**Background**

We rent class sets of coding robots to primary schools, for children of 4 to 14. Sets come back with hair in the running gear, tired cells and worn tyres. We need a small cube-shaped floor robot that a child can program from keys on the robot itself, and that our staff can turn round quickly between schools.

**Goals**

- Cross one 150 mm mat square in 1.5 s or less, and stop within 5 mm of the mark.
- Follow a printed line, read colour cards under it and notice a wall ahead.
- Show our lesson icons, drawn as 16 x 8 dots, to a child who looks down on it. Answer with light and sound too.
- Take building bricks on top and on both sides, carry 100 g of them, and drive brick models from its wheels.
- Run 2 hours on a charge.
- Let staff change the cell and clean the running gear with a screwdriver, without opening the body.

**Constraints**

- 5,000 a year, at no more than €40 each ex works, tooling apart.
- Within a 130 mm cube and 450 g.
- Take 110 N straight down on the middle of its top brick area, without tipping or damage.
- Drive on and off mats 1 mm thick.
- EN 71 and EN 62115: the cell is reached only with a tool, and its cover's screws stay with the cover.
- Bricks: 8 mm pitch, 4.8 mm studs. Cross axles: 4.8 mm across, arms 1.8 mm. Two add-on sensors with RJ11 plugs. Charging by USB-C at 5 V.
- The maker moulds small plastic and rubber goods and assembles by hand. Its moulds are soft steel with two slides at most, and it cannot weld plastics.

---

**What the classroom asks, in numbers**

I size the drive at the limits: 450 g plus 100 g of bricks, or 5.4 N. The hard load is the 110 N push on the top bricks. The hard obstacle is the 1 mm mat edge, met by the wheels and then by whatever else touches the floor.

**Why the body leans back**

An upright cube puts the top studs 2 to 14 mm ahead of the axle, and 110 N there rolls it onto its nose. I lean the whole body back 14° about the axle. The middle of the brick field, 85.5 mm up the body, then stands 13 mm behind the axle, and its front edge 7 mm behind. At 7° that edge would still be 4 mm ahead. The lean also turns the display up toward the child.

**Two wheels and one ball**

Four driven wheels would scrub in every turn and spoil the 5 mm stop. An axle in the middle with a ball at each end turns in less room, but a mat edge under one ball can lift the wheels. I take two driven wheels, 58 mm across and 76 mm apart, and one 16 mm nylon ball 59 mm behind them.

The 110 N splits to 110 × 12.9 / 59 = 24 N on the ball and 43 N on each wheel. The ball runs in an acetal cup that lines a dome of the base, so its load goes straight into the floor plate.

**Motors longer than their room**

Each wheel has a 10 x 12 mm brushed gearmotor, 100:1, with a Hall encoder. On 3.7 V it gives 74 rpm free, 50 mN·m at stall and 15 mN·m lasting.

- Speed: π × 58 × 74 / 60 = 225 mm/s free.
- Rolling, with drag taken as a tenth of the weight: 0.54 N × 29 mm / 2 = 8 mN·m a wheel.
- Mat edge, with all the weight on the wheels: 5.4 N × 7.5 mm / 2 = 20 mN·m a wheel, for a moment.

A 50:1 gearbox would leave about 25 mN·m at stall, too close to 20. At 200:1 a square takes 1.4 s before any ramps.

The two motors lie end to end, with their faces 70 mm apart, but the nose between the wheels is only 52 mm wide. Flat wheels outside the motor housings would bring the width over the side studs to 132 mm. So I dish the wheels and let each gearbox reach into its wheel. The tyre's middle is then only 3.2 mm outside the gearbox face. Even if the 3 mm D-shaft is counted as 2.5 mm round, it sees 43 × 3.2 / 1.53 = 90 MPa, under half the 205 MPa or so at which even soft stainless steel yields.

A moulded collar rings each hub with 0.2 mm of play at its crown, to catch it in a knock. The acetal hubs grip the shafts by crush ribs. Each has a cross socket 5 mm deep, reached through a 5.2 mm hole in the body's side, for the brick axles.

**Studs on three faces, two slides a mould**

Top studs pull upward, side studs pull sideways and the ports pull rearward. One body shell would need more than two slides. I split it into a hood with 16 studs on top and 42 on each cheek, and a rear shell with the ports. Each needs two slides, the most the maker can do. The slides of the other moulds have to be settled with him before steel is cut.

The hood's wall is 2.6 mm, because bricks are pressed on its free cheeks; the shell's is 2.2 mm. Each cheek clears the wheel hub by 0.8 mm. Ribs and two fingers of the shell back it, and I estimate 0.2 mm of movement under 10 N, still to be tested.

The hood stands on a black ABS inner frame, which forms the upper halves of the wheel wells and carries the main board. Its front edge has a beam 12 mm high, because the hood's front ribs bear outboard of the well walls.

**Reading the mat and showing the icons**

Two reflex line sensors look down from 6.3 mm, inside their 0.2 to 15 mm range, with a colour sensor and a white lamp between them. A black shroud keeps their light apart. Infrared lamps and receivers in the nose look for walls.

A colour screen would cost more, and the icons need only 16 x 8 dots. I use 128 blue LEDs behind a white grid, a milky film and a 1 mm smoked polycarbonate window. Five keys on one silicone mat lie on top, behind the bricks.

**Energy under the floor**

At 1.4 W, with the lights dimmed, 2 hours takes 2.8 Wh. AA cells are 50 mm long, while the room between the wheel wells is 47 mm wide and about 40 mm long ahead of the ball. A pouch cell of 42 x 30 x 8 mm holds 3.7 Wh and fits. While a cable is in, the robot runs from the cable, so the charge can end. The rear button works a hardware latch that cuts the motors without the controller.

No lead crosses a moving joint. Every lead to the main board has its own plug size, except those of the two motors, which are wired alike. The display and key leads are left in loops, so that they can be plugged while the hood is lifted off.

**Twenty moulds and one screw**

At 5,000 a year, moulding beats printing for every shaped piece. There are 18 injection moulds, and compression moulds for tyre and key mat. Housings are ABS, rubbing pieces acetal, the key panel and clear pieces polycarbonate. One clamp, one hub, one tyre and one button design each serve two places. Thirty-eight identical 2.2 x 6.5 mm thread-forming screws make every screwed joint but those of the cell door and the ball retainer. The light band and buttons are cemented, since welding is out.

**From the floor plate up**

The base takes the ball from below, then sensors, motors and clamps from above. The frame with its nose follows, then main board, wheels and hood. The shell slides on from the rear and is screwed from below. The cell and its door come last.

For service, the cell is behind two captive M2 screws that run in brass inserts. The ball comes out with two more of the same. A tyre needs shell and hood off: six screws and two plugs.

**Against the brief**

Two changes named below, a cover over each wheel and skids that reach further back, are not yet in the model that follows, and hold up its release.

- Square in 1.5 s: met, about 0.8 s at the loaded speed. That leaves 0.7 s for ramps, which then ask only about 2 mN·m more a wheel.
- Stop within 5 mm: to be tested. The encoder gives 700 pulses a wheel turn, 0.26 mm each. Stretched on its rim, the tyre is 0.9 mm larger across, which adds 2.3 mm a square unless the software counts with the measured size; beyond that, slip decides.
- Line, cards, wall: to be tested. The line sensors sit only about 7 mm ahead of the axle, so tight bends will need low speed.
- 16 x 8 icons, seen from above: the dots are met, 128 of them. A child who looks down at 45° sees the leaning face 31° off square, which shortens the icons by a seventh; legibility from there and brightness are to be tested with the lights dimmed for the 2 hours.
- Light and sound: met, with a light strip and a 20 mm speaker.
- Bricks, axles, RJ11, USB-C: met by size, with 4.8 mm studs at 8 mm pitch, cross sockets of 4.85 mm with 1.85 mm arms, two RJ11 jacks and a 5 V USB-C socket; grip to be tested.
- 100 g carried: met for drive torque; a tall stack in a hard stop is to be tested, since nothing props the robot ahead of the wheels.
- 2 hours: to be tested. With the lights full on the robot draws 1.7 W. On paper a new cell then gives 3.7 / 1.7 = 2.2 h, and it falls short once the cell has lost a tenth. So the software dims the lights to bring the draw to 1.4 W: a cell that has lost a fifth then gives 3.7 × 0.8 / 1.4 = 2.1 h.
- Cell changed from outside: met. Running gear cleaned from outside: met for the ball, missed for the wheel hubs, which need shell and hood off. The body's side over each wheel must become a cover that unscrews, so that the wheel pulls off. Where it parts from the hood, and where captive screws like the ball's find room amid the studs, has to be worked out; cheek stiffness and the hub's grip after many pulls have to be tested. The ball's screws are undone at every cleaning. Threads in plastic would wear, and a stripped one frees a 16 mm ball among small children, so these are captive M2 screws in brass inserts, as at the cell door.
- €40: not costed, so open. Bought parts, mouldings and hand assembly have to be priced at 5,000 a year before release. The LED display, passive ball, shared pieces and one main screw serve it.
- 130 mm cube: met, 112 wide over the studs, 113 long, 117 high.
- 450 g: met by estimate, 350 to 380 g.
- 110 N: no tipping, met; no damage, to be tested, above all at the gearbox bushes. On a front corner stud one wheel takes about 87 N; on a rear corner stud the far wheel carries almost nothing. A hand pushing straight down on the rear edge of the keys, 10 mm behind the ball, tips the robot back. Two fixed skids on the base catch it after 5°. They reach 24 mm behind the ball, under the overhanging back, and clear the floor by 2 mm. With the robot tilted they touch 23 mm behind the ball, while the push has moved to 18 mm. At the base's own edge they would touch at 18 mm, with the push already at 20 mm. A push on the shell's round edge, behind the key panel, can still tip the robot. To catch that too, the skids must reach further back; how far, and with what room over a mat, has to be worked out before release. Their strength is to be tested.
- 1 mm mats: wheels have the torque, and the ball's collar clears the floor by 3 mm, the skids by 2 mm. With the wheels up on one mat, the ball on the floor and the skids over another mat, 2 - 1 - 24 / 59 = 0.6 mm is left. The ball's climb depends on tyre grip, to be tested on dusty mats.
- EN 71 and EN 62115: tool access and captive screws met; the rest to be tested.

One more point is open: with the axle near the front, a turn sweeps about 90 mm from its middle, into the neighbouring squares. You have yet to tell me whether those are kept free in your lessons.

design.py (build123d, millimetres) builds the pieces and their assembly, and ends with product, the parts list, where each made piece names the folder of its shop programs. Its other words: bodies: what moves as one, the first standing still; joins: how the copies of a body hold; joints: a tree, each at 0 in the pose drawn; flexible: thin and springy; stops: copies that meet at the end of a range; followers: pushed along until they touch; rolls: how it runs on the floor; cables: drawn only; order: each copy with the way it comes from, and how far; show: about six seconds of the product at work; along: threaded on before the wire is fixed; limbs: a latch, tab or flap that bends as part of its piece; yearly: how many are made in a year; spec: the ratings, loads, sizes and flows of such a product; drives: what moves each axis; tools: tool points with their payload. Part 1 of 3:

FILE: design.py
"""Classroom coding robot: two driven wheels, a ball support, and a studded body that leans back about the axle."""

import math
from functools import cache

from build123d import *


# x is across and y forward. What leans with the body is sized in u (forward) and w (up the body) from the axle.
LEAN = 14
SIN, COS = math.sin(math.radians(LEAN)), math.cos(math.radians(LEAN))
SIDES = (1, -1)
DRAFT = 0.6
WALL = 2.2
THIN = 1.8  # inner mouldings
GAP = 0.15  # a side, between two pieces that nest
PLAY = 0.3  # a side, where a chain of pieces or a cut edge sets the gap
PCB = 1.6
ROOT_R, RIB_R = 0.9, 0.5  # inside corners of the mouldings: half a wall between walls, less at ribs and bosses
UPRIGHT_R = 1.4  # upright inside corners, round which a root's fillet runs
FIT, LEAD_IN = 0.05, 0.4  # a side at pilots and dowels, and the chamfer that leads to them

# One thread-forming screw, 2.2 x 6.5, for all but the cell door and the ball retainer
SCREW_D, SCREW_L, HEAD_D, HEAD_H = 2.2, 6.5, 4.2, 1.8
PILOT_D, PC_PILOT_D, PILOT_DEPTH, CLEAR_D, BOSS_D, WELL_D = 1.8, 1.9, 5.7, 2.5, 4.8, 5.2

# Wheels; lengths along the axle count from the robot's middle
WHEEL_R, TYRE_IN, TYRE_OUT, TYRE_EDGE_R = 29, 28.8, 47.6, 2.2
RIBS, GROOVE_W, GROOVE_DEPTH = 40, 1.8, 0.9
RIM_OUT_R, RIM_SEAT, RIM_TAPER, TYRE_STRETCH = 25.4, 8.6, 0.1, 0.55
RIDGE_W, RIDGE_H, RIDGE_NOTCHES, NOTCH_W = 3, 0.7, 6, 4  # the notched ridge keys the tyre
HUB_D, HUB_IN, HUB_OUT, HUB_WEB = 8, 36.1, 50.5, 42.6
CRUSH_D, CRUSH_BITE = 0.8, 0.1  # crush ribs
CROSS_D, CROSS_ARM, CROSS_DEPTH = 4.85, 1.85, 5  # at the floor of the socket for a brick system's cross axle (4.8 x 1.8)
CROSS_GRIP, GRIP_L = 4.7, 3  # across the two ribs that hold the axle in
THRUST_D, THRUST_PLAY = 11.4, 0.2  # a push on the hub ends at this shoulder, on the collar

# Micro metal gearmotor 10 x 12 with its 3 mm D-shaft
MOTOR_FACE, MOTOR_W, MOTOR_H, GEARBOX_L, CAN_L = 35, 12, 10, 9, 15
SHAFT_D, SHAFT_FLAT, SHAFT_L = 3, 2.5, 9.3
ENCODER_AT, ENCODER_TOP = -25.5, 13
ENCODER_CAP_D, ENCODER_CAP_L = 11, 3.8  # the cover over its magnet
FACE_HOLE_D, FACE_HOLE_PITCH = 1.6, 9
CRADLE_END, COLLAR_END, COLLAR_WALL = 38, 42, 2.2
COLLAR_PLAY, CROWN_PLAY = 0.3, 0.2  # the hub runs free in its collar, which is closest over it and catches it in a knock
CLAMP_SCREW_X, CLAMP_SCREW_U, CLAMP_EAR = 33.5, 10.2, 9

# Outer body
HALF_WIDTH, WIDTH_AT = 53.5, 40
TOP, BACK, SEAM = 85.5, -70.5, -23
CORNER_R, BACK_R, SIDE_TAPER = 17, 22, 5.5
FLOOR, FLOOR_TOP, SKIRT = 5.5, 7.7, 14.5
SKIRT_LOW = FLOOR_TOP + PLAY
FOOT_FRONT, FOOT_REAR = -22, -60  # the two stations in y at which the flare's half widths hold
FLARE = [  # z, rear y, half width at FOOT_FRONT, half width at FOOT_REAR
    (32, -72.7, 53.4, 49.8),
    (28, -72.5, 53.9, 50.3),
    (24.5, -73.1, 54.1, 50.6),
    (21.5, -74.9, 54.2, 51.3),
    (19, -76.9, 54.2, 52.0),
    (17, -77.8, 54.2, 52.3),
    (SKIRT, -78, 54.3, 52.4),
]
FOOT, FOOT_END = FLARE[-1][1:], -13.5

# Hood. Studs and the hole on the axle line are those of the 8 mm building brick and its cross axle.
HOOD_R, CHEEK_AT, HOOD_EDGE_R = 23, -2, 1.5
HOOD_WALL = 2.6  # bricks are pressed on the free cheeks
BRICK, STUD_D, STUD_H, AXLE_HOLE_D = 8, 4.8, 1.7, 5.2
CHEEK_STUDS = [(BRICK * (column - 1.5), BRICK * (row + 0.5)) for row in range(-2, 9) for column in range(4)
               if not (row == -2 and column in (0, 3))]  # the axle lies amid four studs, as the hole of a plate does
TOP_STUDS = [(BRICK * (column - 3.5), BRICK * (row + 0.5)) for row in range(2) for column in range(8)]
RIM_HALF, RIM_TOP, RIM_R, RIM_DEPTH, RIM_END = 50.3, 80, 11, 1.5, 30
LIP_OUT, LIP_IN, LIP_END, LIP_LOW = 2.7, 4.1, -26, -0.5  # lip under the shell
CHEEK_RIB_U, CHEEK_RIB_IN, CHEEK_RIB_T, CHEEK_RIB_LOW, CHEEK_RIB_DRAFT = -7, 47.9, 2.5, -6, 0.5  # at the roof; it also places the hood
FINGER_Z, FINGER_T, FINGER_IN, FINGER_END = (17.6, 20.4), 1.6, 48.9, -17.5  # the shell's fingers behind each cheek
HANG = 77.9  # level of the bosses that carry the display and the keys
BEZEL_SCREWS = [(side * 36, 0) for side in SIDES]
PANEL_SCREWS = [(side * 33, u) for side in SIDES for u in (-9.5, -17.5)]
HOOD_SCREWS = [(side * 45.5, -29) for side in SIDES]

# Port panel: two RJ11 jacks (6-position, plug 9.65 wide) and a USB-C socket (mouth 8.34 x 2.56)
RECESS_W, RECESS_H, RECESS_R, RECESS_AT, RECESS_DEPTH = 63, 23, 4, 37.8, 1
PORT_FACE = BACK + RECESS_DEPTH
JACK_W, JACK_H, JACK_L, JACK_X = 12.2, 14, 13, 7.8
JACK_PEG_D, JACK_PEG_PITCH, JACK_PEG_AT = 2.3, 12, 6.2
USB_W, USB_H, USB_L, USB_X, USB_SUNK = 8.94, 3.26, 7.35, 22, 0.1
BUTTON_D, BUTTON_L, BUTTON_FLANGE_D, BUTTON_FLANGE, BUTTON_HOLE_D = 6, 3.2, 7.6, 1.2, 6.6
BUTTON_FLAT = 3.3  # from the button's middle to a flat on its flange, which passes under the main board
ARM_L, ARM_W, ARM_T, ARM_FOOT = 15.5, 4, 1, (8, 5)  # each button springs on an arm, whose foot is cemented to the shell
BUTTON_PLAY = 0.5  # idle stroke, so that no button holds its switch down
POWER_X, PAIR_U, PAIR_W = -21.6, -37.5, 52.5
SWITCH_AXIS, SWITCH_REACH, SWITCH_TRAVEL, PLUNGER_D = 4, 3.85, 0.25, 3.5  # right-angle tact switch 6 x 6

# Key panel
PANEL_FRONT, PANEL_REAR, PANEL_HALVES, PANEL_R = -4.5, -53, (28.5, 27.2), 8
PANEL_TOP, PANEL_WALL, KEY_PROUD = 85.8, 1.6, 0.8
KEY_U, KEY_D, KEY_STEP_X, KEY_STEP_U, ARROW_W, ARROW_L = -33, 12, 20, 12, 13, 10
ARROWS = [(KEY_STEP_X, KEY_U, 0), (0, KEY_U + KEY_STEP_U, 90), (-KEY_STEP_X, KEY_U, 180), (0, KEY_U - KEY_STEP_U, 270)]
KEYS = [(0, KEY_U), *((x, u) for x, u, _ in ARROWS)]
GAUGE_U, GAUGE_W, GAUGE_H = -10.5, 14, 2.6  # battery gauge
MIC_AT, LIGHT_SENSOR_AT = (20.5, -13), (-20.5, -13)
KEY_SCREWS = [(side * 18.5, u) for side in SIDES for u in (-22, -44)]
MAT_SHEET, TACT_H, KEY_PLAY = 1, 1.5, 0.25

# Display
FACE_U, FACE_W = 21.9, 54.7
BEZEL_W, BEZEL_H, BEZEL_R, BEZEL_BACK = 97.4, 46.4, 9.2, 4
WINDOW_W, WINDOW_H, WINDOW_R, WINDOW_T = 87, 37, 5, 1
DOTS, DOT_PITCH, DOT_D = (16, 8), (4.85, 4.3), 3
GRID_W, GRID_H, GRID_R, MATRIX_U = 78.6, 35.3, 2, 14.2
GRID_FRONT, DIFFUSER_T = 20.4, 0.25  # a milky film on the grid spreads each dot's light
MATRIX_SCREWS = [(side * 43.5, FACE_W + up * 11.5) for side in SIDES for up in SIDES]

# Nose
NOSE_HALF, NOSE_FRONT, NOSE_TOP, NOSE_TOP_R, NOSE_EDGE_R, NOSE_WALL = 26, 22, 26.8, 5, 2.5, 2
CHIN_R, NOSE_SEAM = 17.5, 10
CHIN_U = NOSE_FRONT - CHIN_R
CHIN_W = (FLOOR + CHIN_R - WHEEL_R - CHIN_U * SIN) / COS
SURROUND_HALF, SURROUND_TOP, SURROUND_LOW, EYE_W, EYE_D = 16.3, -16.3, -23.4, -19.8, 4.8
EYES = [BRICK * (k - 1.5) for k in range(4)]
LAMP_W, LAMP_SIZE = 19, (9, 5.4)
NOSE_SCREWS = [(side * 20, 14) for side in SIDES]
NOSE_BOARD_SCREWS = [(side * 11.5, -10) for side in SIDES]

# Base and what it carries
STRIP_INSET, STRIP_WALL_TOP, STRIP_END, PLINTH = 5.8, 15.7, -31, 8.3
STRIP_W, STRIP_T, STRIP_PITCH, STRIP_LEDS, STRIP_LED = 7.2, 0.4, 1000 / 60, 10, (5, 5, 1.6)
STRIP_PAD, STRIP_PAD_PITCH = (1.2, 4, 0.15), 2  # three solder pads between two lamps
WELL_BACK, WELL_OUT, WELL_DRAFT = -30.5, 49, 2.5
BULKHEADS, BULKHEAD_T, BULKHEAD_DIP = (-10.6, 7.4), 1.7, -12.5
BAND_END = WELL_BACK - 2
BALL_D, BALL_Y, BALL_PLAY, COLLAR_R, COLLAR_LOW = 16, -59, 0.25, (10.2, 7.4), 3
CUP_R, DOME_R, RETAINER_SCREW_X = 9.7, 11.7, 13.6  # the ball's cup lies in a dome of the base
SKID_X, SKID_REAR, SKID_LOW, SKID_W, SKID_L = 28, -83, 2, 3, 14  # they clear a 1 mm mat, and touch before a push on the keys has passed them
CELL_SIZE, CELL_R, CELL_Y, CELL_PLAY = (42, 30, 8), 2, -31.3, 0.6  # pouch cell 803040 with its protection board
DOOR_LIP, DOOR_SCREW_X, TOWER_D = 1.2, 16.5, 7
M2_D, M2_PITCH, M2_CLEAR_D, M2_HEAD_D, M2_HEAD_H = 2, 0.4, 2.3, 4, 1.6  # the captive screws of door and ball retainer
CAPTIVE_L, CAPTIVE_THREAD, WAIST_D, CLIP_D, CLIP_T = 10, 4, 1.5, 4, 0.4  # a clip on the waist keeps each in its piece
INSERT_D, INSERT_L, INSERT_AT, INSERT_BOSS_D = 3, 4, 6.6, 6.2  # brass, so far from the screw's head
NICHE_OUT, NICHE_FRONT, NICHE_REAR, NICHE_TOP, NICHE_WALL = -36, -39.4, -60, -1.8, 1.6  # beside the cell, for its plug
BAY_SOCKET_AT, BAY_SOCKET_TAIL, BAY_SOCKET_RIM, BARB, BARB_L = (-30, -52.5), 4, 1, 0.4, 1.2
FOAM_SIZE, FOAM_R, FOAM_SQUEEZED = (26, 20, 3), 3, 2
SPEAKER_AT, SPEAKER_D, SPEAKER_H = (32.5, -52.5), 20, 4
SHELL_SCREWS = [(side * x, y) for side in SIDES for x, y in ((43.5, -38), (19.5, -65.5))]
LUG_LOW, LUG_TOP = 16.4, 24
FLOOR_BOARD_W, LINE_X, COLOUR_X, LINE_U, SHROUD_HALF, SHROUD_DEEP = -16.8, 11.4, 2.6, 1.5, 18.2, 9.8
LINE_SENSOR, LINE_PEG_D, LINE_PEG_PITCH = (10.2, 5.8), 2.5, 3.8  # TCRT5000, for 0.2 to 15 mm; its face is 6.3 over the floor
FLOOR_SCREWS = [(side * 19.3, -6.3) for side in SIDES]

# Inner frame and main board
DECK = 30.4
DECK_TOP = DECK + THIN
DECK_FRONT, DECK_REAR, DECK_BEAM = 2, -55.5, 12
FRAME_IN, FRAME_WALL, TUB_WALL = 24.2, 2, 1.5  # at the deck
TONGUE_TOP, TONGUE_T = NOSE_TOP - NOSE_WALL - GAP, 1.6
FRAME_PILOTS = [(side * 28.5, -35.4, 1.6) for side in SIDES]  # the rear wells pass over the base's bosses
FRAME_SCREWS = [(side * 9, -13, -12) for side in SIDES] + FRAME_PILOTS
MAIN_W = 45.2
MAIN_TOP = MAIN_W + PCB
MAIN_SCREWS = [(side * x, u) for side in SIDES for x, u in ((43, -11), (16, -51.5))]
FRAME_POSTS = [(MAIN_SCREWS, MAIN_W), (HOOD_SCREWS, MAIN_TOP + 0.1)]
MAIN_DOWELS, DOWEL_D = [(side * 11.3, MAIN_SCREWS[1][1]) for side in SIDES], 2  # they place the ports
MAIN_OUTLINE = [(-47, -7), (-47, -26), (-42.5, -26), (-42.5, -32), (-47, -32), (-47, -53), (-29, -53), (-29, -68.1),
                (29, -68.1), (29, -57), (40.5, -57), (40.5, -26), (47, -26), (47, -7)]

# Keyed sockets (JST ZH, 1.5 mm; the cell's is PH, 2 mm); only the two motors, which are wired alike, share a size: ways, x, y and turn on the board
MAIN_SOCKETS = {
    "left motor": (6, -21, -18), "right motor": (6, 21, -18), "floor": (7, -7, -18), "nose": (5, 7, -18),
    "display": (4, -33.5, -18), "keys": (8, 35, -18), "strip": (3, -30, -46), "speaker": (2, -22.5, -46)}
CELL_SOCKET = (3, -39, -46.5)
KEY_SOCKET, MATRIX_SOCKET, NOSE_SOCKET, FLOOR_SOCKET = (8, 10, -39.3), (4, 43, FACE_W, 90), (5, 0, 12), (7, 0, -6)
ZH, PH = (1.5, 3.5, 4.5), (2, 4.5, 6)  # pitch, depth, height
WAYS = range(2, 9)
PLUG_PROUD, PLUG_GRIP, WIRE_D, CELL_WIRE_D = 2, 0.04, 0.8, 1.1

LEANING = Location((0, 0, WHEEL_R), (LEAN, 0, 0))
UPRIGHT = LEANING.inverse()
FACING = Plane((0, 0, 0), x_dir=(-1, 0, 0), z_dir=(0, 1, 0)).location  # pieces seen from the front: y is w, z is u
ENCODER_SOCKET = Location((0, ENCODER_TOP - ZH[2], ENCODER_AT + ZH[1] / 2), (-90, 0, 0))
LOW = (Align.CENTER, Align.CENTER, Align.MIN)
HIGH = (Align.CENTER, Align.CENTER, Align.MAX)


def slope(angle):
    return math.tan(math.radians(angle))


def leaned(x, u, w):
    """A point of the leaning body as x, y, z."""
    return [x, u * COS - w * SIN, WHEEL_R + u * SIN + w * COS]


def on_body(x, y, z):
    """A point of the room as x, u, w."""
    return x, y * COS + (z - WHEEL_R) * SIN, (z - WHEEL_R) * COS - y * SIN


def along_axle(side):
    """The frame of one side's motor and wheel: z points outward along the axle, y up."""
    return Plane((0, 0, 0), x_dir=(0, side, 0), z_dir=(side, 0, 0)).location


def side_at(w, u=SEAM):
    """Half the body's width."""
    return HALF_WIDTH - slope(DRAFT) * (w - WIDTH_AT) - slope(SIDE_TAPER) * (SEAM - u)


def floor_top_at(u):
    """The w of the floor plate's upper face."""
    return (FLOOR_TOP - WHEEL_R - u * SIN) / COS


BALL_U, BALL_W = on_body(0, BALL_Y, BALL_D / 2)[1:]
LUG_LEAN = slope(DRAFT) * (NOSE_TOP - NOSE_SCREWS[0][1])  # the draft of the frame's lugs, at the nose's screws
CELL_TOP = FLOOR_TOP + CELL_SIZE[2]
DRIFT = (WALL - RECESS_DEPTH) * slope(LEAN)  # the port openings are drawn level, through a leaning wall

# The cell goes in from below, along the lean; its door has a screw at two opposite corners
BAY_HALF = CELL_SIZE[0] / 2 + CELL_PLAY
BAY_FRONT = on_body(0, CELL_Y + CELL_SIZE[1] / 2 - CELL_R, CELL_TOP - CELL_R)[1] + CELL_R + CELL_PLAY
BAY_REAR = on_body(0, CELL_Y - CELL_SIZE[1] / 2 + CELL_R, FLOOR_TOP + CELL_R)[1] - CELL_R - CELL_PLAY
BAY_MIDDLE = (BAY_FRONT + BAY_REAR) / 2
DOOR_SCREWS = [(side * DOOR_SCREW_X, u, floor_top_at(u)) for side, u in ((1, BAY_FRONT + TOWER_D / 2 + GAP), (-1, BAY_REAR - TOWER_D / 2 - GAP))]
RETAINER_SCREWS = [(side * RETAINER_SCREW_X, BALL_U, floor_top_at(BALL_U) + GAP) for side in SIDES]
CAPTIVE_SCREWS = DOOR_SCREWS + RETAINER_SCREWS


# Features that the mouldings share

def block(x0, x1, y0, y1, wide, narrow, r=0, draft=DRAFT):
    """A drafted block that has these sizes at z = wide and narrows toward z = narrow."""
    with BuildPart() as p:
        for z, less in ((wide, 0), (narrow, slope(draft) * abs(narrow - wide))):
            width, depth = abs(x1 - x0) - 2 * less, abs(y1 - y0) - 2 * less
            with BuildSketch(Plane.XY.offset(z)):
                with Locations(((x0 + x1) / 2, (y0 + y1) / 2)):
                    if not r:
                        Rectangle(width, depth)
                    elif 2 * (r - less) < width - 1e-6:
                        RectangleRounded(width, depth, r - less)
                    else:
                        SlotOverall(depth, width, rotation=90)
        loft(ruled=True)
    return p.part


def boss(x, y, root, tip, d=BOSS_D, draft=DRAFT):
    """A round post of diameter d at its tip, which widens toward its root."""
    way = math.copysign(1, tip - root)
    return Solid.make_cone(d / 2 + slope(draft) * abs(tip - root), d / 2, abs(tip - root), Plane((x, y, root), z_dir=(0, 0, way)))


def bore(x, y, z0, z1, d=CLEAR_D):
    return Solid.make_cylinder(d / 2, abs(z1 - z0), Plane((x, y, min(z0, z1))))


def funnel(x, y, mouth, way, d):
    """The lead-in of a hole of diameter d."""
    return Solid.make_cone(d / 2 + LEAD_IN, d / 2 - LEAD_IN, 2 * LEAD_IN, Plane((x, y, mouth), z_dir=(0, 0, way)))


def pointed(x, y, root, tip, d=BOSS_D):
    """A post whose tip has a lead-in."""
    way = math.copysign(1, tip - root)
    neck = tip - way * LEAD_IN
    return boss(x, y, root, neck, d) + Solid.make_cone(d / 2, d / 2 - LEAD_IN, LEAD_IN, Plane((x, y, neck), z_dir=(0, 0, way)))


def pilot(x, y, mouth, way, depth=PILOT_DEPTH, d=PILOT_D):
    """The hole for a thread-forming screw, with its lead-in."""
    lead_in = Solid.make_cone(d / 2 + 0.35, d / 2 - 0.15, 0.5, Plane((x, y, mouth - way * 0.1), z_dir=(0, 0, way)))
    return lead_in + boss(x, y, mouth, mouth + way * depth, d - slope(DRAFT) * depth)


def blended(body, feature, r=ROOT_R):
    """The two as one, with a fillet wherever they meet."""
    whole = body + feature
    return whole.fillet(r, new_edges(body, feature, combined=whole))


def upright(edges):
    """Those that run along the mould's pull."""
    return [edge for edge in edges if abs((edge % 0.5).Z) > 0.9]


def end_rounded(solid, end, r):
    """With a round edge about its lowest (0) or highest (-1) face."""
    return solid.fillet(r, solid.faces().sort_by(Axis.Z)[end].edges())


# Rear shell, light band

@cache
def shell_body(inset):
    """The leaning upper body, so far inside its skin."""
    with BuildPart() as p:
        with BuildSketch(Plane.YZ) as profile:
            with Locations((BACK + inset, TOP - inset)):
                Rectangle(SEAM + 3 - BACK, TOP + 25, align=(Align.MIN, Align.MAX))
            fillet(profile.vertices().group_by(Axis.Y)[-1].sort_by(Axis.X)[0], BACK_R - inset)
        extrude(amount=HALF_WIDTH + 5, both=True)
        for side in SIDES:
            normal = (side, -slope(SIDE_TAPER), slope(DRAFT))
            split(bisect_by=Plane((side * (HALF_WIDTH - inset), SEAM, WIDTH_AT), z_dir=normal), keep=Keep.BOTTOM)
        shoulders = [e for e in p.edges() if abs(e.center().X) > 1 and e.center().Y < SEAM and e.center().Z > 0]
        fillet(shoulders, CORNER_R - inset)
    return p.part.moved(LEANING)


def foot_outline(z, inset=0.0, row=FOOT, shift=0.0):
    """The level outline of the body's foot."""
    rear, front_half, rear_half = row

    def corners(y):
        half = front_half + (rear_half - front_half) * (y - FOOT_FRONT) / (FOOT_REAR - FOOT_FRONT) - inset
        return [(half, y + shift), (-half, y + shift)]

    with BuildSketch(Plane.XY.offset(z)) as outline:
        Polygon(*corners(FOOT_END), *corners(rear + inset)[::-1], align=None)
        fillet(outline.vertices().group_by(Axis.Y)[0], CORNER_R - inset)
    return outline.sketch


@cache
def shell_skin(inset):
    """Upper body and flared foot as one solid. Inside the skin it runs on below the skirt."""
    drop = inset / 4
    rows = [foot_outline(z - drop, inset, tuple(row)) for z, *row in FLARE]
    with BuildPart() as p:
        add(shell_body(inset))
        split(bisect_by=Plane.XY.offset(FLARE[2][0] + 2 - drop), keep=Keep.TOP)
        loft(rows)
    return p.part


def cheek_profile(grow=0.0, above=10):
    """The hood from the side: a band that ends in a half round."""
    with BuildSketch(Plane.YZ) as profile:
        with Locations((0, CHEEK_AT)):
            Circle(HOOD_R + grow)
            Rectangle(2 * (HOOD_R + grow), TOP + above, align=(Align.CENTER, Align.MIN))
    return profile.sketch


def panel_outline(w, inset=0.0):
    """The key panel from above: a little narrower at its rear."""
    front, rear = (half - inset for half in PANEL_HALVES)
    with BuildSketch(Plane.XY.offset(w)) as outline:
        Polygon((front, PANEL_FRONT - inset), (-front, PANEL_FRONT - inset), (-rear, PANEL_REAR + inset), (rear, PANEL_REAR + inset), align=None)
        fillet(outline.vertices(), PANEL_R - inset)
    return outline.sketch


def port_plane(u):
    """Parallel to the rear face: x is across, y is w, and the normal points rearward."""
    return Plane(LEANING * Plane.XZ.offset(-u).location)


def port_openings(u, grow=0.0):
    """For the two jacks and the USB-C shell, so far into the wall."""
    rise = DRIFT / 2 - (u - PORT_FACE) * slope(LEAN)
    with BuildSketch(port_plane(u)) as openings:
        with Locations(*[(side * JACK_X, MAIN_W - JACK_H / 2 + rise) for side in SIDES]):
            Rectangle(JACK_W + 2 * (PLAY + grow), JACK_H + 2 * (PLAY + grow) + DRIFT)
        with Locations((USB_X, MAIN_W - USB_H / 2 + rise)):
            RectangleRounded(USB_W + 2 * (PLAY + grow), USB_H + 2 * (PLAY + grow) + DRIFT, 1.5 + grow)
    return openings.sketch


def make_rear_shell():
    with BuildPart() as p:
        extrude(foot_outline(SKIRT_LOW), amount=SKIRT - SKIRT_LOW)  # the skirt comes down ahead of the light band
        split(bisect_by=port_plane(BAND_END), keep=Keep.BOTTOM)
        add(shell_skin(0))
        add(shell_skin(WALL), mode=Mode.SUBTRACT)
        extrude(foot_outline(FLOOR_TOP, WALL), amount=SKIRT - WALL / 4 - FLOOR_TOP, mode=Mode.SUBTRACT)
        # seam with the hood, and the notch for the key panel
        extrude(cheek_profile(0.1).moved(LEANING), amount=HALF_WIDTH + 5, both=True, mode=Mode.SUBTRACT)
        extrude(panel_outline(HANG, -PLAY).moved(LEANING), amount=TOP, mode=Mode.SUBTRACT)
        # sunk port panel
        with BuildSketch(port_plane(PORT_FACE)):
            with Locations((0, RECESS_AT)):
                RectangleRounded(RECESS_W - 2 * RECESS_DEPTH, RECESS_H - 2 * RECESS_DEPTH, RECESS_R - RECESS_DEPTH)
        extrude(amount=RECESS_DEPTH + 0.2, taper=-45, mode=Mode.SUBTRACT)
        with BuildSketch(port_plane(PORT_FACE)):
            with Locations((POWER_X, MAIN_W - SWITCH_AXIS + DRIFT / 2)):
                Circle(BUTTON_HOLE_D / 2)
        extrude(amount=WALL, dir=(0, 1, 0), mode=Mode.SUBTRACT)
        extrude(port_openings(PORT_FACE), amount=WALL, dir=(0, 1, 0), mode=Mode.SUBTRACT)
        for mouth, throat in zip(port_openings(BACK + WALL, LEAD_IN).faces(), port_openings(BACK + WALL - LEAD_IN).faces()):
            loft([mouth, throat], ruled=True, mode=Mode.SUBTRACT)  # lead-ins
        with Locations(Location(leaned(-side_at(PAIR_W, PAIR_U) + WALL / 2, PAIR_U + 0.1, PAIR_W), (0, 90, 0))):
            Cylinder(BUTTON_HOLE_D / 2, 2 * WALL, mode=Mode.SUBTRACT)
        # screw lugs on webs, fingers behind the cheeks, and two brackets under the key panel's rear edge
        add([lug & shell_skin(WALL / 2) for lug in shell_lugs()])
        add([copy for z in FINGER_Z for copy in both_sides(shell_finger(z))])
        add([pilot(x, y, LUG_LOW, 1, LUG_TOP - LUG_LOW + 1) for x, y in SHELL_SCREWS], mode=Mode.SUBTRACT)
        add([bracket & shell_body(WALL / 2) for bracket in panel_brackets()])
    return p.part


def shell_lugs():
    lugs = []
    for x, y in SHELL_SCREWS:
        with BuildPart() as lug:
            add(pointed(x, y, LUG_TOP + 1, LUG_LOW))
            if y > FOOT_REAR:
                add(block(x, math.copysign(HALF_WIDTH + 2, x), y - 1, y + 1, LUG_TOP + 1, LUG_LOW + 0.3))
            else:
                add(block(x - 1, x + 1, y, FOOT[0], LUG_TOP + 1, LUG_LOW + 0.3))
            split(bisect_by=lug_top(), keep=Keep.BOTTOM)
        lugs.append(lug.part)
    return lugs


def shell_finger(z):
    """A rib that runs from a lug's web over the end of the wheel well's wall, and backs the cheek's rear edge."""
    root, cheek = SHELL_SCREWS[0][1], side_at(CHEEK_AT) - HOOD_WALL - GAP
    run = slope(DRAFT) * (FINGER_END - root)
    with BuildPart() as rib:
        for y, less in ((root, 0), (FINGER_END, run)):
            with BuildSketch(Plane.XZ.offset(-y)):
                with Locations((FINGER_IN + less, z)):
                    Rectangle(6, FINGER_T - 2 * less, align=(Align.MIN, Align.CENTER))
        loft()
        add(shell_skin(WALL / 2), mode=Mode.INTERSECT)
        with BuildSketch(Plane.XY.offset(z)):
            Polygon((cheek, root), (cheek, FINGER_END - 1.5), (cheek - 0.8, FINGER_END), (HALF_WIDTH + 2, FINGER_END), (HALF_WIDTH + 2, root), align=None)
        ahead = extrude(amount=FINGER_T, both=True, mode=Mode.PRIVATE)
        seam = extrude(cheek_profile(0.1).moved(LEANING), amount=HALF_WIDTH + 5, mode=Mode.PRIVATE)
        add(ahead & seam, mode=Mode.SUBTRACT)
    return rib.part


def lug_top():
    """The lugs' upper faces fall toward the front, for draft."""
    return Plane((0, FOOT_REAR, LUG_TOP), z_dir=(0, slope(1.5), 1))


def panel_brackets():
    _, edge_y, edge_z = leaned(0, PANEL_REAR, HANG - THIN - PLAY)
    brackets = []
    for side in SIDES:
        with BuildPart() as bracket:
            for reach, thick, rise, high in ((-16, 1.5, 0.2, 15), (2, 1.1, -0.05, 3)):
                with BuildSketch(Plane.XZ.offset(-edge_y - reach)):
                    with Locations((side * 14, edge_z + rise)):
                        Rectangle(thick, high, align=(Align.CENTER, Align.MAX))
            loft()
        brackets.append(bracket.part)
    return brackets


def make_light_band():
    top, lip_low, lip_top = SKIRT - 0.1, SKIRT - 1.3, SKIRT + 0.9
    with BuildPart() as p:
        loft([foot_outline(FLOOR_TOP), foot_outline(top, 0.1)])
        extrude(foot_outline(top, WALL + 0.25), amount=lip_top - top)  # lip inside the skirt
        loft([foot_outline(FLOOR_TOP, WALL), foot_outline(lip_low, WALL + 0.1)], mode=Mode.SUBTRACT)
        extrude(foot_outline(lip_low, WALL + 1.2), amount=3, mode=Mode.SUBTRACT)
        split(bisect_by=port_plane(BAND_END - GAP), keep=Keep.TOP)
    return p.part


# Hood

def hood_section(inset):
    """Across the hood: an arch that is open below."""
    low, top = CHEEK_AT - HOOD_R - 5, TOP - inset
    with BuildSketch(Plane.XZ) as section:
        Polygon((inset - side_at(low), low), (side_at(low) - inset, low), (side_at(top) - inset, top), (inset - side_at(top), top), align=None)
        fillet(section.vertices().group_by(Axis.Y)[-1], CORNER_R - inset)
    return section.sketch


def hood_prism(inset, u0, u1):
    with BuildPart() as p:
        extrude(hood_section(inset).moved(Location((0, u1, 0))), amount=u1 - u0, dir=(0, -1, 0))
    return p.part


def face_opening(half, top, r):
    """An opening in the hood's front that widens downward, so that the display slides up into it."""
    low = RIM_END - 5
    flare = slope(DRAFT) * (top - low)
    with BuildSketch() as opening:
        Polygon((-half - flare, low), (half + flare, low), (half, top), (-half, top), align=None)
        fillet(opening.vertices().group_by(Axis.Y)[-1], r)
    return opening.sketch


@cache
def stud():
    with BuildPart() as p:
        with Locations((0, 0, STUD_H)):
            Cylinder(STUD_D / 2, STUD_H + 0.5, align=HIGH)
        chamfer(p.edges().sort_by(Axis.Z)[-1], 0.25)
    return p.part


def make_hood():
    reach = HOOD_R + 7
    with BuildPart() as p:
        add(hood_prism(0, -reach, reach))
        extrude(cheek_profile(), amount=HALF_WIDTH + 5, both=True, mode=Mode.INTERSECT)
        split(bisect_by=Plane((0, HOOD_R, TOP - CORNER_R - 2), z_dir=(0, 1, slope(DRAFT))), keep=Keep.BOTTOM)
        band = [face for face in p.faces() if abs(face.center().X) < 1 and face.center().Z < TOP - 1]
        fillet([e for face in band for e in face.edges() if abs(e.center().X) > 1 or e.center().Z > TOP - 1], HOOD_EDGE_R)
        # lip that runs under the shell
        add(hood_prism(LIP_OUT, LIP_END, SEAM + 1) & block(-60, 60, -reach, 0, LIP_LOW, TOP, draft=0))
        # the room inside, between the lip's root and the front flange
        with BuildPart(mode=Mode.SUBTRACT):
            with BuildSketch(Plane.YZ):
                Polygon((SEAM + 2.3, TOP), (SEAM + 1.3, LIP_LOW), (-reach, LIP_LOW), (-reach, -reach), (reach, -reach),
                        (reach, RIM_END), (HOOD_R - 3.4, RIM_END), (HOOD_R - 4, TOP), align=None)
            extrude(amount=HALF_WIDTH + 5, both=True)
            add(hood_prism(HOOD_WALL, -reach - 1, reach + 1), mode=Mode.INTERSECT)
        add(hood_prism(LIP_IN, -reach, SEAM + 3), mode=Mode.SUBTRACT)
        # front: opening for the display, behind a rebated rim
        opening = face_opening(BEZEL_W / 2 + GAP, HANG + GAP, BEZEL_R + GAP)
        extrude(opening.moved(FACING * Location((0, 0, HOOD_R - 6))), amount=8, mode=Mode.SUBTRACT)
        rebate = FACING * Location((0, RIM_TOP, HOOD_R - RIM_DEPTH), (DRAFT, 0, 0)) * Location((0, -RIM_TOP, 0))
        extrude(face_opening(RIM_HALF, RIM_TOP, RIM_R).moved(rebate), amount=4, mode=Mode.SUBTRACT)
        # ribs that back the display and stand on the frame's deck
        for side in SIDES:
            rib = block(side * (BEZEL_W / 2 - 2.5), side * 60, DECK_FRONT - 0.3, BEZEL_BACK - 0.05, TOP, DECK_TOP)
            add(rib & hood_prism(WALL / 2, -reach, reach))
        add(both_sides(cheek_rib() & hood_prism(WALL / 2, -reach, reach)))
        # bosses for display and key panel, and lugs that reach back to the frame's posts
        add([boss(x, u, TOP - 1.5, HANG) for x, u in BEZEL_SCREWS + PANEL_SCREWS])
        add([pilot(x, u, HANG, 1) for x, u in BEZEL_SCREWS + PANEL_SCREWS], mode=Mode.SUBTRACT)
        add([hood_lug(), hood_lug().mirror(Plane.YZ)])
        extrude(panel_outline(HANG, -GAP), amount=TOP, mode=Mode.SUBTRACT)
        with Locations(*[Plane((side * side_at(w), u, w), z_dir=(side, 0, 0)) for side in SIDES for u, w in CHEEK_STUDS], *[(x, u, TOP) for x, u in TOP_STUDS]):
            add(stud())
        Cylinder(AXLE_HOLE_D / 2, 3 * HALF_WIDTH, rotation=(0, 90, 0), mode=Mode.SUBTRACT)
    return p.part


def cheek_rib():
    """It stiffens the cheek, and runs in a notch of the frame's deck; its lower end slopes, to find the notch."""
    with BuildPart() as p:
        add(block(CHEEK_RIB_IN, 60, CHEEK_RIB_U - CHEEK_RIB_T / 2, CHEEK_RIB_U + CHEEK_RIB_T / 2, TOP, CHEEK_RIB_LOW, draft=CHEEK_RIB_DRAFT))
        split(bisect_by=Plane((side_at(CHEEK_RIB_LOW) - HOOD_WALL, 0, CHEEK_RIB_LOW + 1), z_dir=(2, 0, 1)), keep=Keep.TOP)
    return p.part


def hood_lug():
    x, u = HOOD_SCREWS[0]
    low, half = MAIN_TOP + 0.1, 2.6
    outer, inner = side_at(low) - LIP_OUT - 0.55, side_at(low) - LIP_IN - 0.3
    with BuildPart() as p:
        with BuildSketch(Plane.XY.offset(low)):
            Polygon((x, u - half), (outer, u - half), (outer, u + half), (x, u + half), align=None)
            with Locations((x, u)):
                Circle(half)
                Circle(CLEAR_D / 2, mode=Mode.SUBTRACT)
        extrude(amount=THIN)
        with BuildSketch(Plane.YZ.offset(inner)):
            Polygon((u - half, low + THIN), (u - half, low), (LIP_END, low - 8), (LIP_END + 2, low - 8), (LIP_END + 2, low + THIN), align=None)
        extrude(amount=outer - inner)
        add(hood_prism(LIP_IN, LIP_END - 0.3, SEAM), mode=Mode.SUBTRACT)
    return p.part


# Keys

def key_outlines(w, grow=0.0):
    """Four arrow keys round a round one, and the bar of the battery gauge."""
    with BuildSketch() as arrow:
        Polygon((-0.4 * ARROW_L, -ARROW_W / 2), (0.6 * ARROW_L, 0), (-0.4 * ARROW_L, ARROW_W / 2), align=None)
        fillet(arrow.vertices(), 2)
        if grow:
            offset(amount=grow)
    with BuildSketch(Plane.XY.offset(w)) as keys:
        with Locations((0, KEY_U)):
            Circle(KEY_D / 2 + grow)
        with Locations(*[Location((x, u), turn) for x, u, turn in ARROWS]):
            add(arrow.sketch)
    with BuildSketch(Plane.XY.offset(w)) as gauge:
        with Locations((0, GAUGE_U)):
            SlotOverall(GAUGE_W + 2 * grow, GAUGE_H + 2 * grow)
    return keys.sketch, gauge.sketch


def make_key_panel():
    low, ceiling = HANG - THIN, PANEL_TOP - PANEL_WALL
    with BuildPart() as p:
        extrude(panel_outline(low), amount=PANEL_TOP - low, taper=DRAFT)
        fillet(p.faces().sort_by(Axis.Z)[-1].edges(), 0.5)
        for side in SIDES:  # ears under the hood
            (x, front), (_, rear) = PANEL_SCREWS[:2]
            add(block(side * (x - 13), side * (x + 3), front + 3, rear - 3, low, HANG, r=2, draft=0))
            fillet([e for e in p.edges(Select.NEW) if e.center().Z > HANG - FIT], PANEL_WALL / 2)
        room = extrude(panel_outline(low, PANEL_WALL), amount=ceiling - low, taper=DRAFT, mode=Mode.PRIVATE)
        add(end_rounded(room, -1, PANEL_WALL / 2), mode=Mode.SUBTRACT)
        add([bore(x, u, low, HANG) for x, u in PANEL_SCREWS], mode=Mode.SUBTRACT)
        add([boss(x, u, ceiling + 0.5, HANG + PCB, BOSS_D - 0.4) for x, u in KEY_SCREWS])
        fillet(p.edges(Select.NEW), RIB_R)
        add([pilot(x, u, HANG + PCB, 1, PILOT_DEPTH - 0.2, PC_PILOT_D) for x, u in KEY_SCREWS], mode=Mode.SUBTRACT)
        for outline in key_outlines(ceiling, PLAY):
            extrude(outline, amount=PANEL_WALL, mode=Mode.SUBTRACT)
        add([bore(x, u, ceiling, PANEL_TOP, 1.6) for x, u in (MIC_AT, LIGHT_SENSOR_AT)], mode=Mode.SUBTRACT)
    return p.part


def make_key_mat():
    low, top = HANG + PCB, PANEL_TOP - PANEL_WALL
    keys, gauge = key_outlines(top)
    with BuildPart() as p:
        extrude(panel_outline(low, PANEL_WALL + 0.3), amount=top - low)  # sheet and rim
        fillet(p.faces().sort_by(Axis.Z)[-1].edges(), PANEL_WALL / 2)
        extrude(panel_outline(low, PANEL_WALL + 1.5), amount=top - MAT_SHEET - low, mode=Mode.SUBTRACT)
        extrude(keys, amount=PANEL_WALL + KEY_PROUD)
        fillet([e for face in p.faces().group_by(Axis.Z)[-1] for e in face.edges()], 0.5)
        extrude(gauge, amount=PANEL_WALL)
        add([boss(x, u, top - MAT_SHEET, low + TACT_H + KEY_PLAY, 3, 3) for x, u in KEYS])  # plungers
        add([bore(x, u, top - MAT_SHEET, top, BOSS_D + 2 * RIB_R) for x, u in KEY_SCREWS], mode=Mode.SUBTRACT)
        add([bore(x, u, top - MAT_SHEET, top, 2.6) for x, u in (MIC_AT, LIGHT_SENSOR_AT)], mode=Mode.SUBTRACT)
    return p.part


def make_button():
    with BuildPart() as p:
        Cylinder(BUTTON_D / 2, BUTTON_L, align=LOW)
        fillet(p.edges().sort_by(Axis.Z)[-1], 0.6)
        # a cone that centres it in its hole, the flange, the spring arm and its foot
        Cone(BUTTON_HOLE_D / 2 - GAP, BUTTON_D / 2, GAP, align=LOW)
        Cylinder(BUTTON_FLANGE_D / 2, BUTTON_FLANGE, align=HIGH)
        split(bisect_by=Plane.XZ.offset(-BUTTON_FLAT), keep=Keep.TOP)
        add(block(-ARM_W / 2, ARM_W / 2, -ARM_L - 1, 0, -BUTTON_FLANGE, ARM_T - BUTTON_FLANGE, draft=0))
        add(block(-ARM_FOOT[0] / 2, ARM_FOOT[0] / 2, -ARM_L - ARM_FOOT[1], -ARM_L, -BUTTON_FLANGE, 0, 1))
        add(boss(0, 0, -BUTTON_FLANGE, BUTTON_L - 1.5, 2.4), mode=Mode.SUBTRACT)
    return p.part


# Display

def face_block(width, height, wide, narrow, r, draft=DRAFT):
    return block(-width / 2, width / 2, FACE_W - height / 2, FACE_W + height / 2, wide, narrow, r, draft)


def dot_places():
    (columns, rows), (across, up) = DOTS, DOT_PITCH
    return [(across * (c - (columns - 1) / 2), FACE_W + up * (r - (rows - 1) / 2)) for r in range(rows) for c in range(columns)]


def make_bezel():
    inside = FACE_U - 2
    with BuildPart() as p:
        add(face_block(BEZEL_W, BEZEL_H, BEZEL_BACK, FACE_U, BEZEL_R))
        fillet(p.faces().sort_by(Axis.Z)[-1].edges(), 1.2)
        add(face_block(BEZEL_W - 2 * THIN, BEZEL_H - 2 * THIN, BEZEL_BACK, inside, BEZEL_R - THIN), mode=Mode.SUBTRACT)
        for x, w in MATRIX_SCREWS:
            wall = math.copysign(BEZEL_W / 2 - 1, x)
            add([boss(x, w, inside + 0.3, MATRIX_U), block(x, wall, w - 1.8, w + 1.8, inside + 0.3, MATRIX_U)])
        add([pilot(x, w, MATRIX_U, 1) for x, w in MATRIX_SCREWS], mode=Mode.SUBTRACT)
        for w in (FACE_W - 6, FACE_W + 6):  # ribs that end behind the hood's rim keep the display in
            add(both_sides(block(BEZEL_W / 2 - 1, BEZEL_W / 2 + 1.8, w - 0.8, w + 0.8, BEZEL_BACK, HOOD_R - 4)))
        add(face_block(WINDOW_W + 2 * PLAY, WINDOW_H + 2 * PLAY, FACE_U, FACE_U - WINDOW_T, WINDOW_R + PLAY, 0), mode=Mode.SUBTRACT)
        add(face_block(GRID_W + 2 * GAP, GRID_H + 2 * GAP, inside, FACE_U, GRID_R, 0), mode=Mode.SUBTRACT)
        for x, u in BEZEL_SCREWS:  # forked lugs for the hood's bosses
            lean = slope(DRAFT) * (BEZEL_BACK - u)
            add(block(x - 3.3, x + 3.3, HANG - THIN - lean, HANG + lean, BEZEL_BACK, u - 3))
            with BuildSketch(Plane.XZ.offset(-HANG - 1)):
                with Locations((x, u - 2)):
                    SlotCenterToCenter(4, CLEAR_D, rotation=90)
            extrude(amount=THIN + 2, mode=Mode.SUBTRACT)
    return p.part


def make_window():
    with BuildPart() as p:
        with BuildSketch():
            RectangleRounded(WINDOW_W, WINDOW_H, WINDOW_R)
        extrude(amount=WINDOW_T)
    return p.part


def make_light_grid():
    shoulder = FACE_U - 2 - GAP
    with BuildPart() as p:
        add(face_block(GRID_W + 2.8, GRID_H + 0.8, MATRIX_U, shoulder, GRID_R))
        add(face_block(GRID_W, GRID_H, shoulder, GRID_FRONT, GRID_R, 0))
        add([boss(x, w, GRID_FRONT, MATRIX_U, DOT_D - 0.2, 0.8) for x, w in dot_places()], mode=Mode.SUBTRACT)
    return p.part


def make_diffuser():
    with BuildPart() as p:
        with BuildSketch():
            RectangleRounded(GRID_W - 2 * GAP, GRID_H - 2 * GAP, GRID_R)
        extrude(amount=DIFFUSER_T)
    return p.part


# Nose

@cache
def nose_body(inset, back=NOSE_SEAM):
    r, front, top = CHIN_R - inset, NOSE_FRONT - inset, NOSE_TOP - inset
    with BuildPart() as p:
        with BuildSketch(Plane.YZ) as profile:
            with Locations((CHIN_W, CHIN_U)):
                Circle(r)
            Polygon((CHIN_W, 0), (top + slope(DRAFT) * NOSE_SEAM, 0), (top - slope(DRAFT) * (front - NOSE_SEAM), front), (CHIN_W, front), align=None)
            fillet(profile.vertices().group_by(Axis.Y)[-1].sort_by(Axis.X)[-1], NOSE_TOP_R - inset)
        extrude(amount=NOSE_HALF + 1, both=True)
        split(bisect_by=Plane.XY.offset(back - 3), keep=Keep.TOP)
        for side in SIDES:
            split(bisect_by=Plane((side * (NOSE_HALF - inset), 0, NOSE_SEAM), z_dir=(side, 0, slope(DRAFT))), keep=Keep.BOTTOM)
        fillet([e for e in p.edges() if abs(e.center().X) > 1 and e.center().Z > back - 2], NOSE_EDGE_R - inset)
        split(bisect_by=Plane.XY.offset(back), keep=Keep.TOP)
    return p.part


def lamp_outline(u, grow=0.0):
    with BuildSketch(Plane.XY.offset(u)) as outline:
        with Locations((0, LAMP_W)):
            SlotOverall(LAMP_SIZE[0] + 2 * grow, LAMP_SIZE[1] + 2 * grow)
    return outline.sketch


def make_nose():
    inside = NOSE_FRONT - NOSE_WALL
    with BuildPart() as p:
        add(nose_body(0))
        add(nose_body(NOSE_WALL, NOSE_SEAM - 1), mode=Mode.SUBTRACT)
        add(block(-SURROUND_HALF - GAP, SURROUND_HALF + GAP, SURROUND_LOW - 5, SURROUND_TOP + GAP, NOSE_SEAM, NOSE_FRONT, 2 + GAP), mode=Mode.SUBTRACT)
        extrude(lamp_outline(inside, GAP), amount=NOSE_WALL, mode=Mode.SUBTRACT)
        # bosses for the frame and the board, and two props ahead of the board's upper end
        for places, tip in ((NOSE_SCREWS, NOSE_SEAM - LUG_LEAN), (NOSE_BOARD_SCREWS, NOSE_SEAM)):
            add([boss(x, w, inside + 0.5, tip, BOSS_D - 0.4) for x, w in places])
            add([pilot(x, w, tip, 1, inside - tip - 0.3) for x, w in places], mode=Mode.SUBTRACT)
        add([boss(side * 12, 12, inside + 0.5, NOSE_SEAM, 1.8) for side in SIDES])
    return p.part


def make_sensor_surround():
    with BuildPart() as p:
        add(block(-SURROUND_HALF, SURROUND_HALF, SURROUND_LOW, SURROUND_TOP, NOSE_SEAM, NOSE_FRONT, 2))
        add(nose_body(0), mode=Mode.INTERSECT)
        flange = block(-SURROUND_HALF - 1.3, SURROUND_HALF + 1.3, EYE_W - 1, SURROUND_TOP - 0.6, NOSE_SEAM, NOSE_FRONT)
        add(flange & nose_body(NOSE_WALL + GAP))  # behind the nose's wall
        add([boss(x, EYE_W, NOSE_FRONT, NOSE_SEAM, EYE_D) for x in EYES], mode=Mode.SUBTRACT)
    return p.part


def make_lamp_lens():
    inside = NOSE_FRONT - NOSE_WALL
    with BuildPart() as p:
        extrude(lamp_outline(inside), amount=NOSE_WALL)
        chamfer(p.faces().sort_by(Axis.Z)[-1].edges(), 0.3)
        extrude(lamp_outline(inside, 1), amount=-1)
    return p.part


# Base

@cache
def over_floor(lift, margin=10):
    """All that lies so far above the underside, which curves up into the nose."""
    _, chin_y, chin_z = leaned(0, CHIN_U, CHIN_W)
    with BuildPart() as p:
        with BuildSketch(Plane.YZ):
            with Locations((chin_y, chin_z)):
                Circle(CHIN_R - lift)
            with Locations((chin_y, FLOOR + lift)):
                Rectangle(90 + margin, 30 + margin, align=(Align.MAX, Align.MIN))
            with Locations((chin_y, chin_z)):
                Rectangle(margin, 10 + margin, align=(Align.MIN, Align.MIN))
        extrude(amount=HALF_WIDTH + margin, both=True)
    return p.part.moved(UPRIGHT)


def level_prism(outline, height):
    with BuildPart() as p:
        extrude(outline, amount=height)
    return p.part.moved(UPRIGHT)


def level_slab(z0, z1):
    return block(-70, 70, -100, 40, z0, z1, draft=0).moved(UPRIGHT)


def wheel_well(side, margin=5):
    """The room for a wheel, open below and to the side."""
    depth = 28
    flare = slope(WELL_DRAFT) * depth
    return block(side * (NOSE_HALF - flare), side * (HALF_WIDTH + margin), WELL_BACK - flare, NOSE_FRONT + margin, -depth, 0, UPRIGHT_R + flare, WELL_DRAFT)

def cradle_half(way):
    """Half of a motor's housing, above or below the axle, on the right side: it beds the gearbox, and its collar rings the wheel's hub."""
    wide, deep = MOTOR_W / 2 + 0.1, MOTOR_H / 2 + (0.05 if way > 0 else 0)
    rear, collar_r = MOTOR_FACE - GEARBOX_L - GAP, HUB_D / 2 + COLLAR_PLAY
    with BuildPart() as outside:
        with BuildSketch(Plane.YZ.offset(MOTOR_FACE + 1)):
            Circle(collar_r + COLLAR_WALL)
        extrude(amount=COLLAR_END - MOTOR_FACE - 1)
        split(bisect_by=Plane.XY, keep=Keep.TOP if way > 0 else Keep.BOTTOM)
        add(block(rear - 1.6, CRADLE_END, -wide - THIN, wide + THIN, 0, way * (deep + THIN)))
    pocket = block(rear, MOTOR_FACE + GAP, -wide, wide, 0, way * deep)
    if way < 0:
        pocket = pocket.fillet(RIB_R, pocket.edges().group_by(Axis.Z)[0].sort_by(SortBy.LENGTH)[:2])
    with BuildPart() as ends:
        with BuildSketch(Plane.YZ.offset(rear - 4)):
            Circle(wide + 0.1)
            Rectangle(2 * MOTOR_W, 2 * (deep + 0.1), mode=Mode.INTERSECT)
        extrude(amount=4.5)
        with BuildSketch(Plane.YZ.offset(MOTOR_FACE)):
            with Locations((0, CROWN_PLAY - COLLAR_PLAY if way > 0 else 0)):
                Circle(collar_r)
        extrude(amount=COLLAR_END - MOTOR_FACE + 2)
    return outside.part, [pocket, *ends.solids()]


def both_sides(solid):
    return [solid, solid.mirror(Plane.YZ)]


def screw_tower(x, y, grow, top):
    """An upright screw's well, drawn along the lean: oblong, so that the driver reaches the head."""
    _, u, w = on_body(x, y, LUG_LOW - THIN)
    half, run = WELL_D / 2 + grow, (LUG_LOW - THIN - FLOOR) * SIN
    return block(x - half, x + half, u - run - half, u + half, w - 14, w + 6, half) & level_slab(0, top)


def niche(grow=0.0, lip=0.0):
    """The room for the cell's plug, open below and to the bay."""
    return end_rounded(block(NICHE_OUT - grow - lip, grow - BAY_HALF, NICHE_REAR - grow, NICHE_FRONT + grow, NICHE_TOP, -24, 1, -3), -1, NICHE_WALL / 2)


def bay(grow=0.0, lip=0.0):
    """The way in through the floor, for the cell and its plug."""
    half = BAY_HALF + grow + lip
    link = block(-half - 1, 2 - half, BAY_REAR - grow, NICHE_FRONT + grow, 0, -24)
    return block(-half, half, BAY_REAR - grow, BAY_FRONT + grow, 0, -24, 1) + link + niche(grow, lip)


def head_tower(x, u, w, toward, grow=0.0, neck=FLOOR_TOP):
    """The tower round the head of a screw that goes in from below, with a neck toward the piece that it holds: 0 is forward, 90 leftward."""
    r = TOWER_D / 2 + grow
    link = block(-r, r, 0, TOWER_D / 2 + 2, w - 6, w + THIN, draft=3).moved(Location((x, u, 0), toward))
    return boss(x, u, w - 6, w + THIN, 2 * r) + (link & level_slab(0, neck))


def door_towers(grow=0.0, neck=FLOOR_TOP):
    return [head_tower(x, u, w, 180 * (u > BAY_MIDDLE), grow, neck) for x, u, w in DOOR_SCREWS]


def door_rebate():
    """The room for the door's lips, with a notch for the mark of its gate."""
    notch = bore(BAY_HALF + DOOR_LIP - 1, BAY_MIDDLE, -24, 0, 3.4)
    return (bay(lip=DOOR_LIP) + notch) & level_slab(0, FLOOR + DOOR_LIP + GAP)


def bay_socket_hole():
    (x, u), (width, depth, _) = BAY_SOCKET_AT, socket_size(3, PH)
    return block(x - width / 2 - GAP, x + width / 2 + GAP, u - depth / 2 - GAP, u + depth / 2 + GAP, NICHE_TOP - 1, NICHE_TOP + NICHE_WALL + 1, draft=0)


def dome(r):
    """A half sphere over the ball, on a drum that runs down through the floor."""
    with BuildPart() as p:
        with Locations((0, BALL_U, BALL_W)):
            Sphere(r, arc_size1=0, align=LOW)
        add(boss(0, BALL_U, BALL_W - 9, BALL_W, 2 * r))
    return p.part


def retainer_ears(grow=0.0, neck=FLOOR_TOP):
    return [head_tower(x, u, w, math.copysign(90, x), grow, neck) for x, u, w in RETAINER_SCREWS]


def retainer_notch():
    """Room for the mark of the retainer's gate."""
    return bore(RETAINER_SCREW_X + TOWER_D / 2 - 0.8, BALL_U, -24, 0, 3.4) & level_slab(0, FLOOR + 1.5)


def floored(room):
    """The part of a room that lies over the floor plate, with a round corner all along the floor."""
    air = over_floor(FLOOR_TOP - FLOOR)
    part = room & air
    return part.fillet(ROOT_R, new_edges(room, air, combined=part))


def footed(post, r=RIB_R):
    """A post or rib with a fillet at its root, which runs out in the floor plate."""
    box = post.bounding_box()
    patch = block(box.min.X - 2 * r, box.max.X + 2 * r, box.min.Y - 2 * r, box.max.Y + 2 * r, -30, 10, draft=0) & level_slab(FLOOR + 1.2, FLOOR_TOP - 0.02)
    return blended(patch, post & level_slab(FLOOR + 1.5, 100), r)


def base_fittings():
    """What stands on the floor plate."""
    wall_in, (rear, front) = NOSE_HALF - 2.5, BULKHEADS

    def room(half, u0, u1):
        return block(-half, half, u0, u1, -26, 1, UPRIGHT_R, -DRAFT)

    with BuildPart() as p:
        # kerb inside the light band; wall for the light strip, upright outside and along the lean inside, with its root below the strip
        add(level_prism(foot_outline(FLOOR, WALL + GAP), PLINTH - FLOOR))
        groove = [foot_outline(FLOOR_TOP, STRIP_INSET - 2 * RIB_R), foot_outline(PLINTH, STRIP_INSET - 3 * RIB_R)]
        loft([outline.moved(UPRIGHT) for outline in groove], mode=Mode.SUBTRACT)
        add(level_prism(foot_outline(FLOOR + 1, STRIP_INSET), STRIP_WALL_TOP - FLOOR - 1))
        fillet(p.edges(Select.NEW), RIB_R)
        lean_in = (STRIP_WALL_TOP - FLOOR) * slope(LEAN)
        inner = [foot_outline(FLOOR, STRIP_INSET + 1.4, shift=lean_in), foot_outline(STRIP_WALL_TOP, STRIP_INSET + 1.2)]
        add(floored(loft([outline.moved(UPRIGHT) for outline in inner], mode=Mode.PRIVATE)), mode=Mode.SUBTRACT)
        split(bisect_by=Plane.XZ.offset(-WELL_BACK + 1), keep=Keep.TOP)
        # lower halves of the wheel wells; two bulkheads between them brace the motor cradles, and dip under the frame's posts and the nose board's screws
        with BuildPart():
            add(block(-WELL_OUT, WELL_OUT, BAND_END - 2, NOSE_SEAM + 0.5, -26, 0))
            rooms = [room(HALF_WIDTH, -50, BAND_END - 0.2) + room(wall_in, -45, rear - BULKHEAD_T / 2), room(wall_in, rear + BULKHEAD_T / 2, front - BULKHEAD_T / 2),
                     room(wall_in, front + BULKHEAD_T / 2, NOSE_SEAM + 4)]
            add([floored(each) for each in rooms], mode=Mode.SUBTRACT)
            add(end_rounded(block(-15, 15, rear - 2, front + 2, 1, BULKHEAD_DIP, draft=3), 0, ROOT_R), mode=Mode.SUBTRACT)
        # towers for the screws of shell, door and ball retainer; bosses for frame and floor board
        add([footed(screw_tower(x, y, 1.4, LUG_LOW)) for x, y in SHELL_SCREWS])
        add([footed(boss(x, u, w - 6, w + 2 * THIN, TOWER_D + 3)) for x, u, w in CAPTIVE_SCREWS])
        add([boss(x, u, w + THIN, w + INSERT_AT + INSERT_L, INSERT_BOSS_D) for x, u, w in CAPTIVE_SCREWS])
        x, u, w = DOOR_SCREWS[0]  # webs tie the bosses of the door's inserts to the bulkhead and to the niche
        add(block(x - 1.8, x + 1.8, u + INSERT_D / 2, rear, w + THIN, w + INSERT_AT + INSERT_L))
        x, u, w = DOOR_SCREWS[1]
        add(block(-BAY_HALF - 1, x - INSERT_D / 2, u - 2.3, u + 2.3, w + THIN, NICHE_TOP + NICHE_WALL))
        add([footed(pointed(x, u, -22, w)) for x, u, w in FRAME_SCREWS])
        add([block(x - 0.8, x + 0.8, NICHE_FRONT + 1, BAND_END + 1, -16, NICHE_TOP) for x, _, _ in FRAME_PILOTS])
        add([footed(boss(x, u, -26, FLOOR_BOARD_W)) for x, u in FLOOR_SCREWS])
        add(both_sides(block(SHROUD_HALF, SHROUD_HALF + 3, LINE_U - 1, LINE_U + 3, -26, FLOOR_BOARD_W - 1.2 - GAP)))
        # dome over the ball, and the niche for the cell's plug
        add(footed(dome(DOME_R), ROOT_R))
        box = block(NICHE_OUT - NICHE_WALL - 0.2, NICHE_WALL - BAY_HALF + 0.4, NICHE_REAR - NICHE_WALL - 0.2, NICHE_FRONT + NICHE_WALL + 0.2, -16, NICHE_TOP + NICHE_WALL, 2.8)
        add(footed(end_rounded(box, -1, 1.5 * NICHE_WALL), ROOT_R))
        # fences round the cell, ring for the speaker
        fences = [block(-wall_in - 1, wall_in + 1, BAY_FRONT - 1, BAY_FRONT + 1.5, -24, 0, RIB_R),
                  block(8, 19, BAY_REAR - 1.5, BAY_REAR + 1, -14, 0, RIB_R), block(BAY_HALF - 1, BAY_HALF + 1.5, -45, -36, -18, 0, RIB_R)]
        add([footed(fence & level_slab(0, CELL_TOP - 3)) for fence in fences])
        with BuildSketch(Plane(UPRIGHT * Location((*SPEAKER_AT, FLOOR_TOP - 0.5)))):
            Circle(SPEAKER_D / 2 + 1.6)
            Circle(SPEAKER_D / 2 + 0.4, mode=Mode.SUBTRACT)
        extrude(amount=1.8, dir=(0, 0, 1))
        add(over_floor(1), mode=Mode.INTERSECT)
    return p.part


def skid():
    """A foot under the base's rear edge, which catches the robot when a push on the keys tips it back."""
    _, u, _ = on_body(0, SKID_REAR, SKID_LOW)
    post = block(SKID_X - SKID_W / 2, SKID_X + SKID_W / 2, u, u + SKID_L, 0, -12, 1)
    return end_rounded(post & level_slab(SKID_LOW, FLOOR_TOP - 0.5), 0, RIB_R)
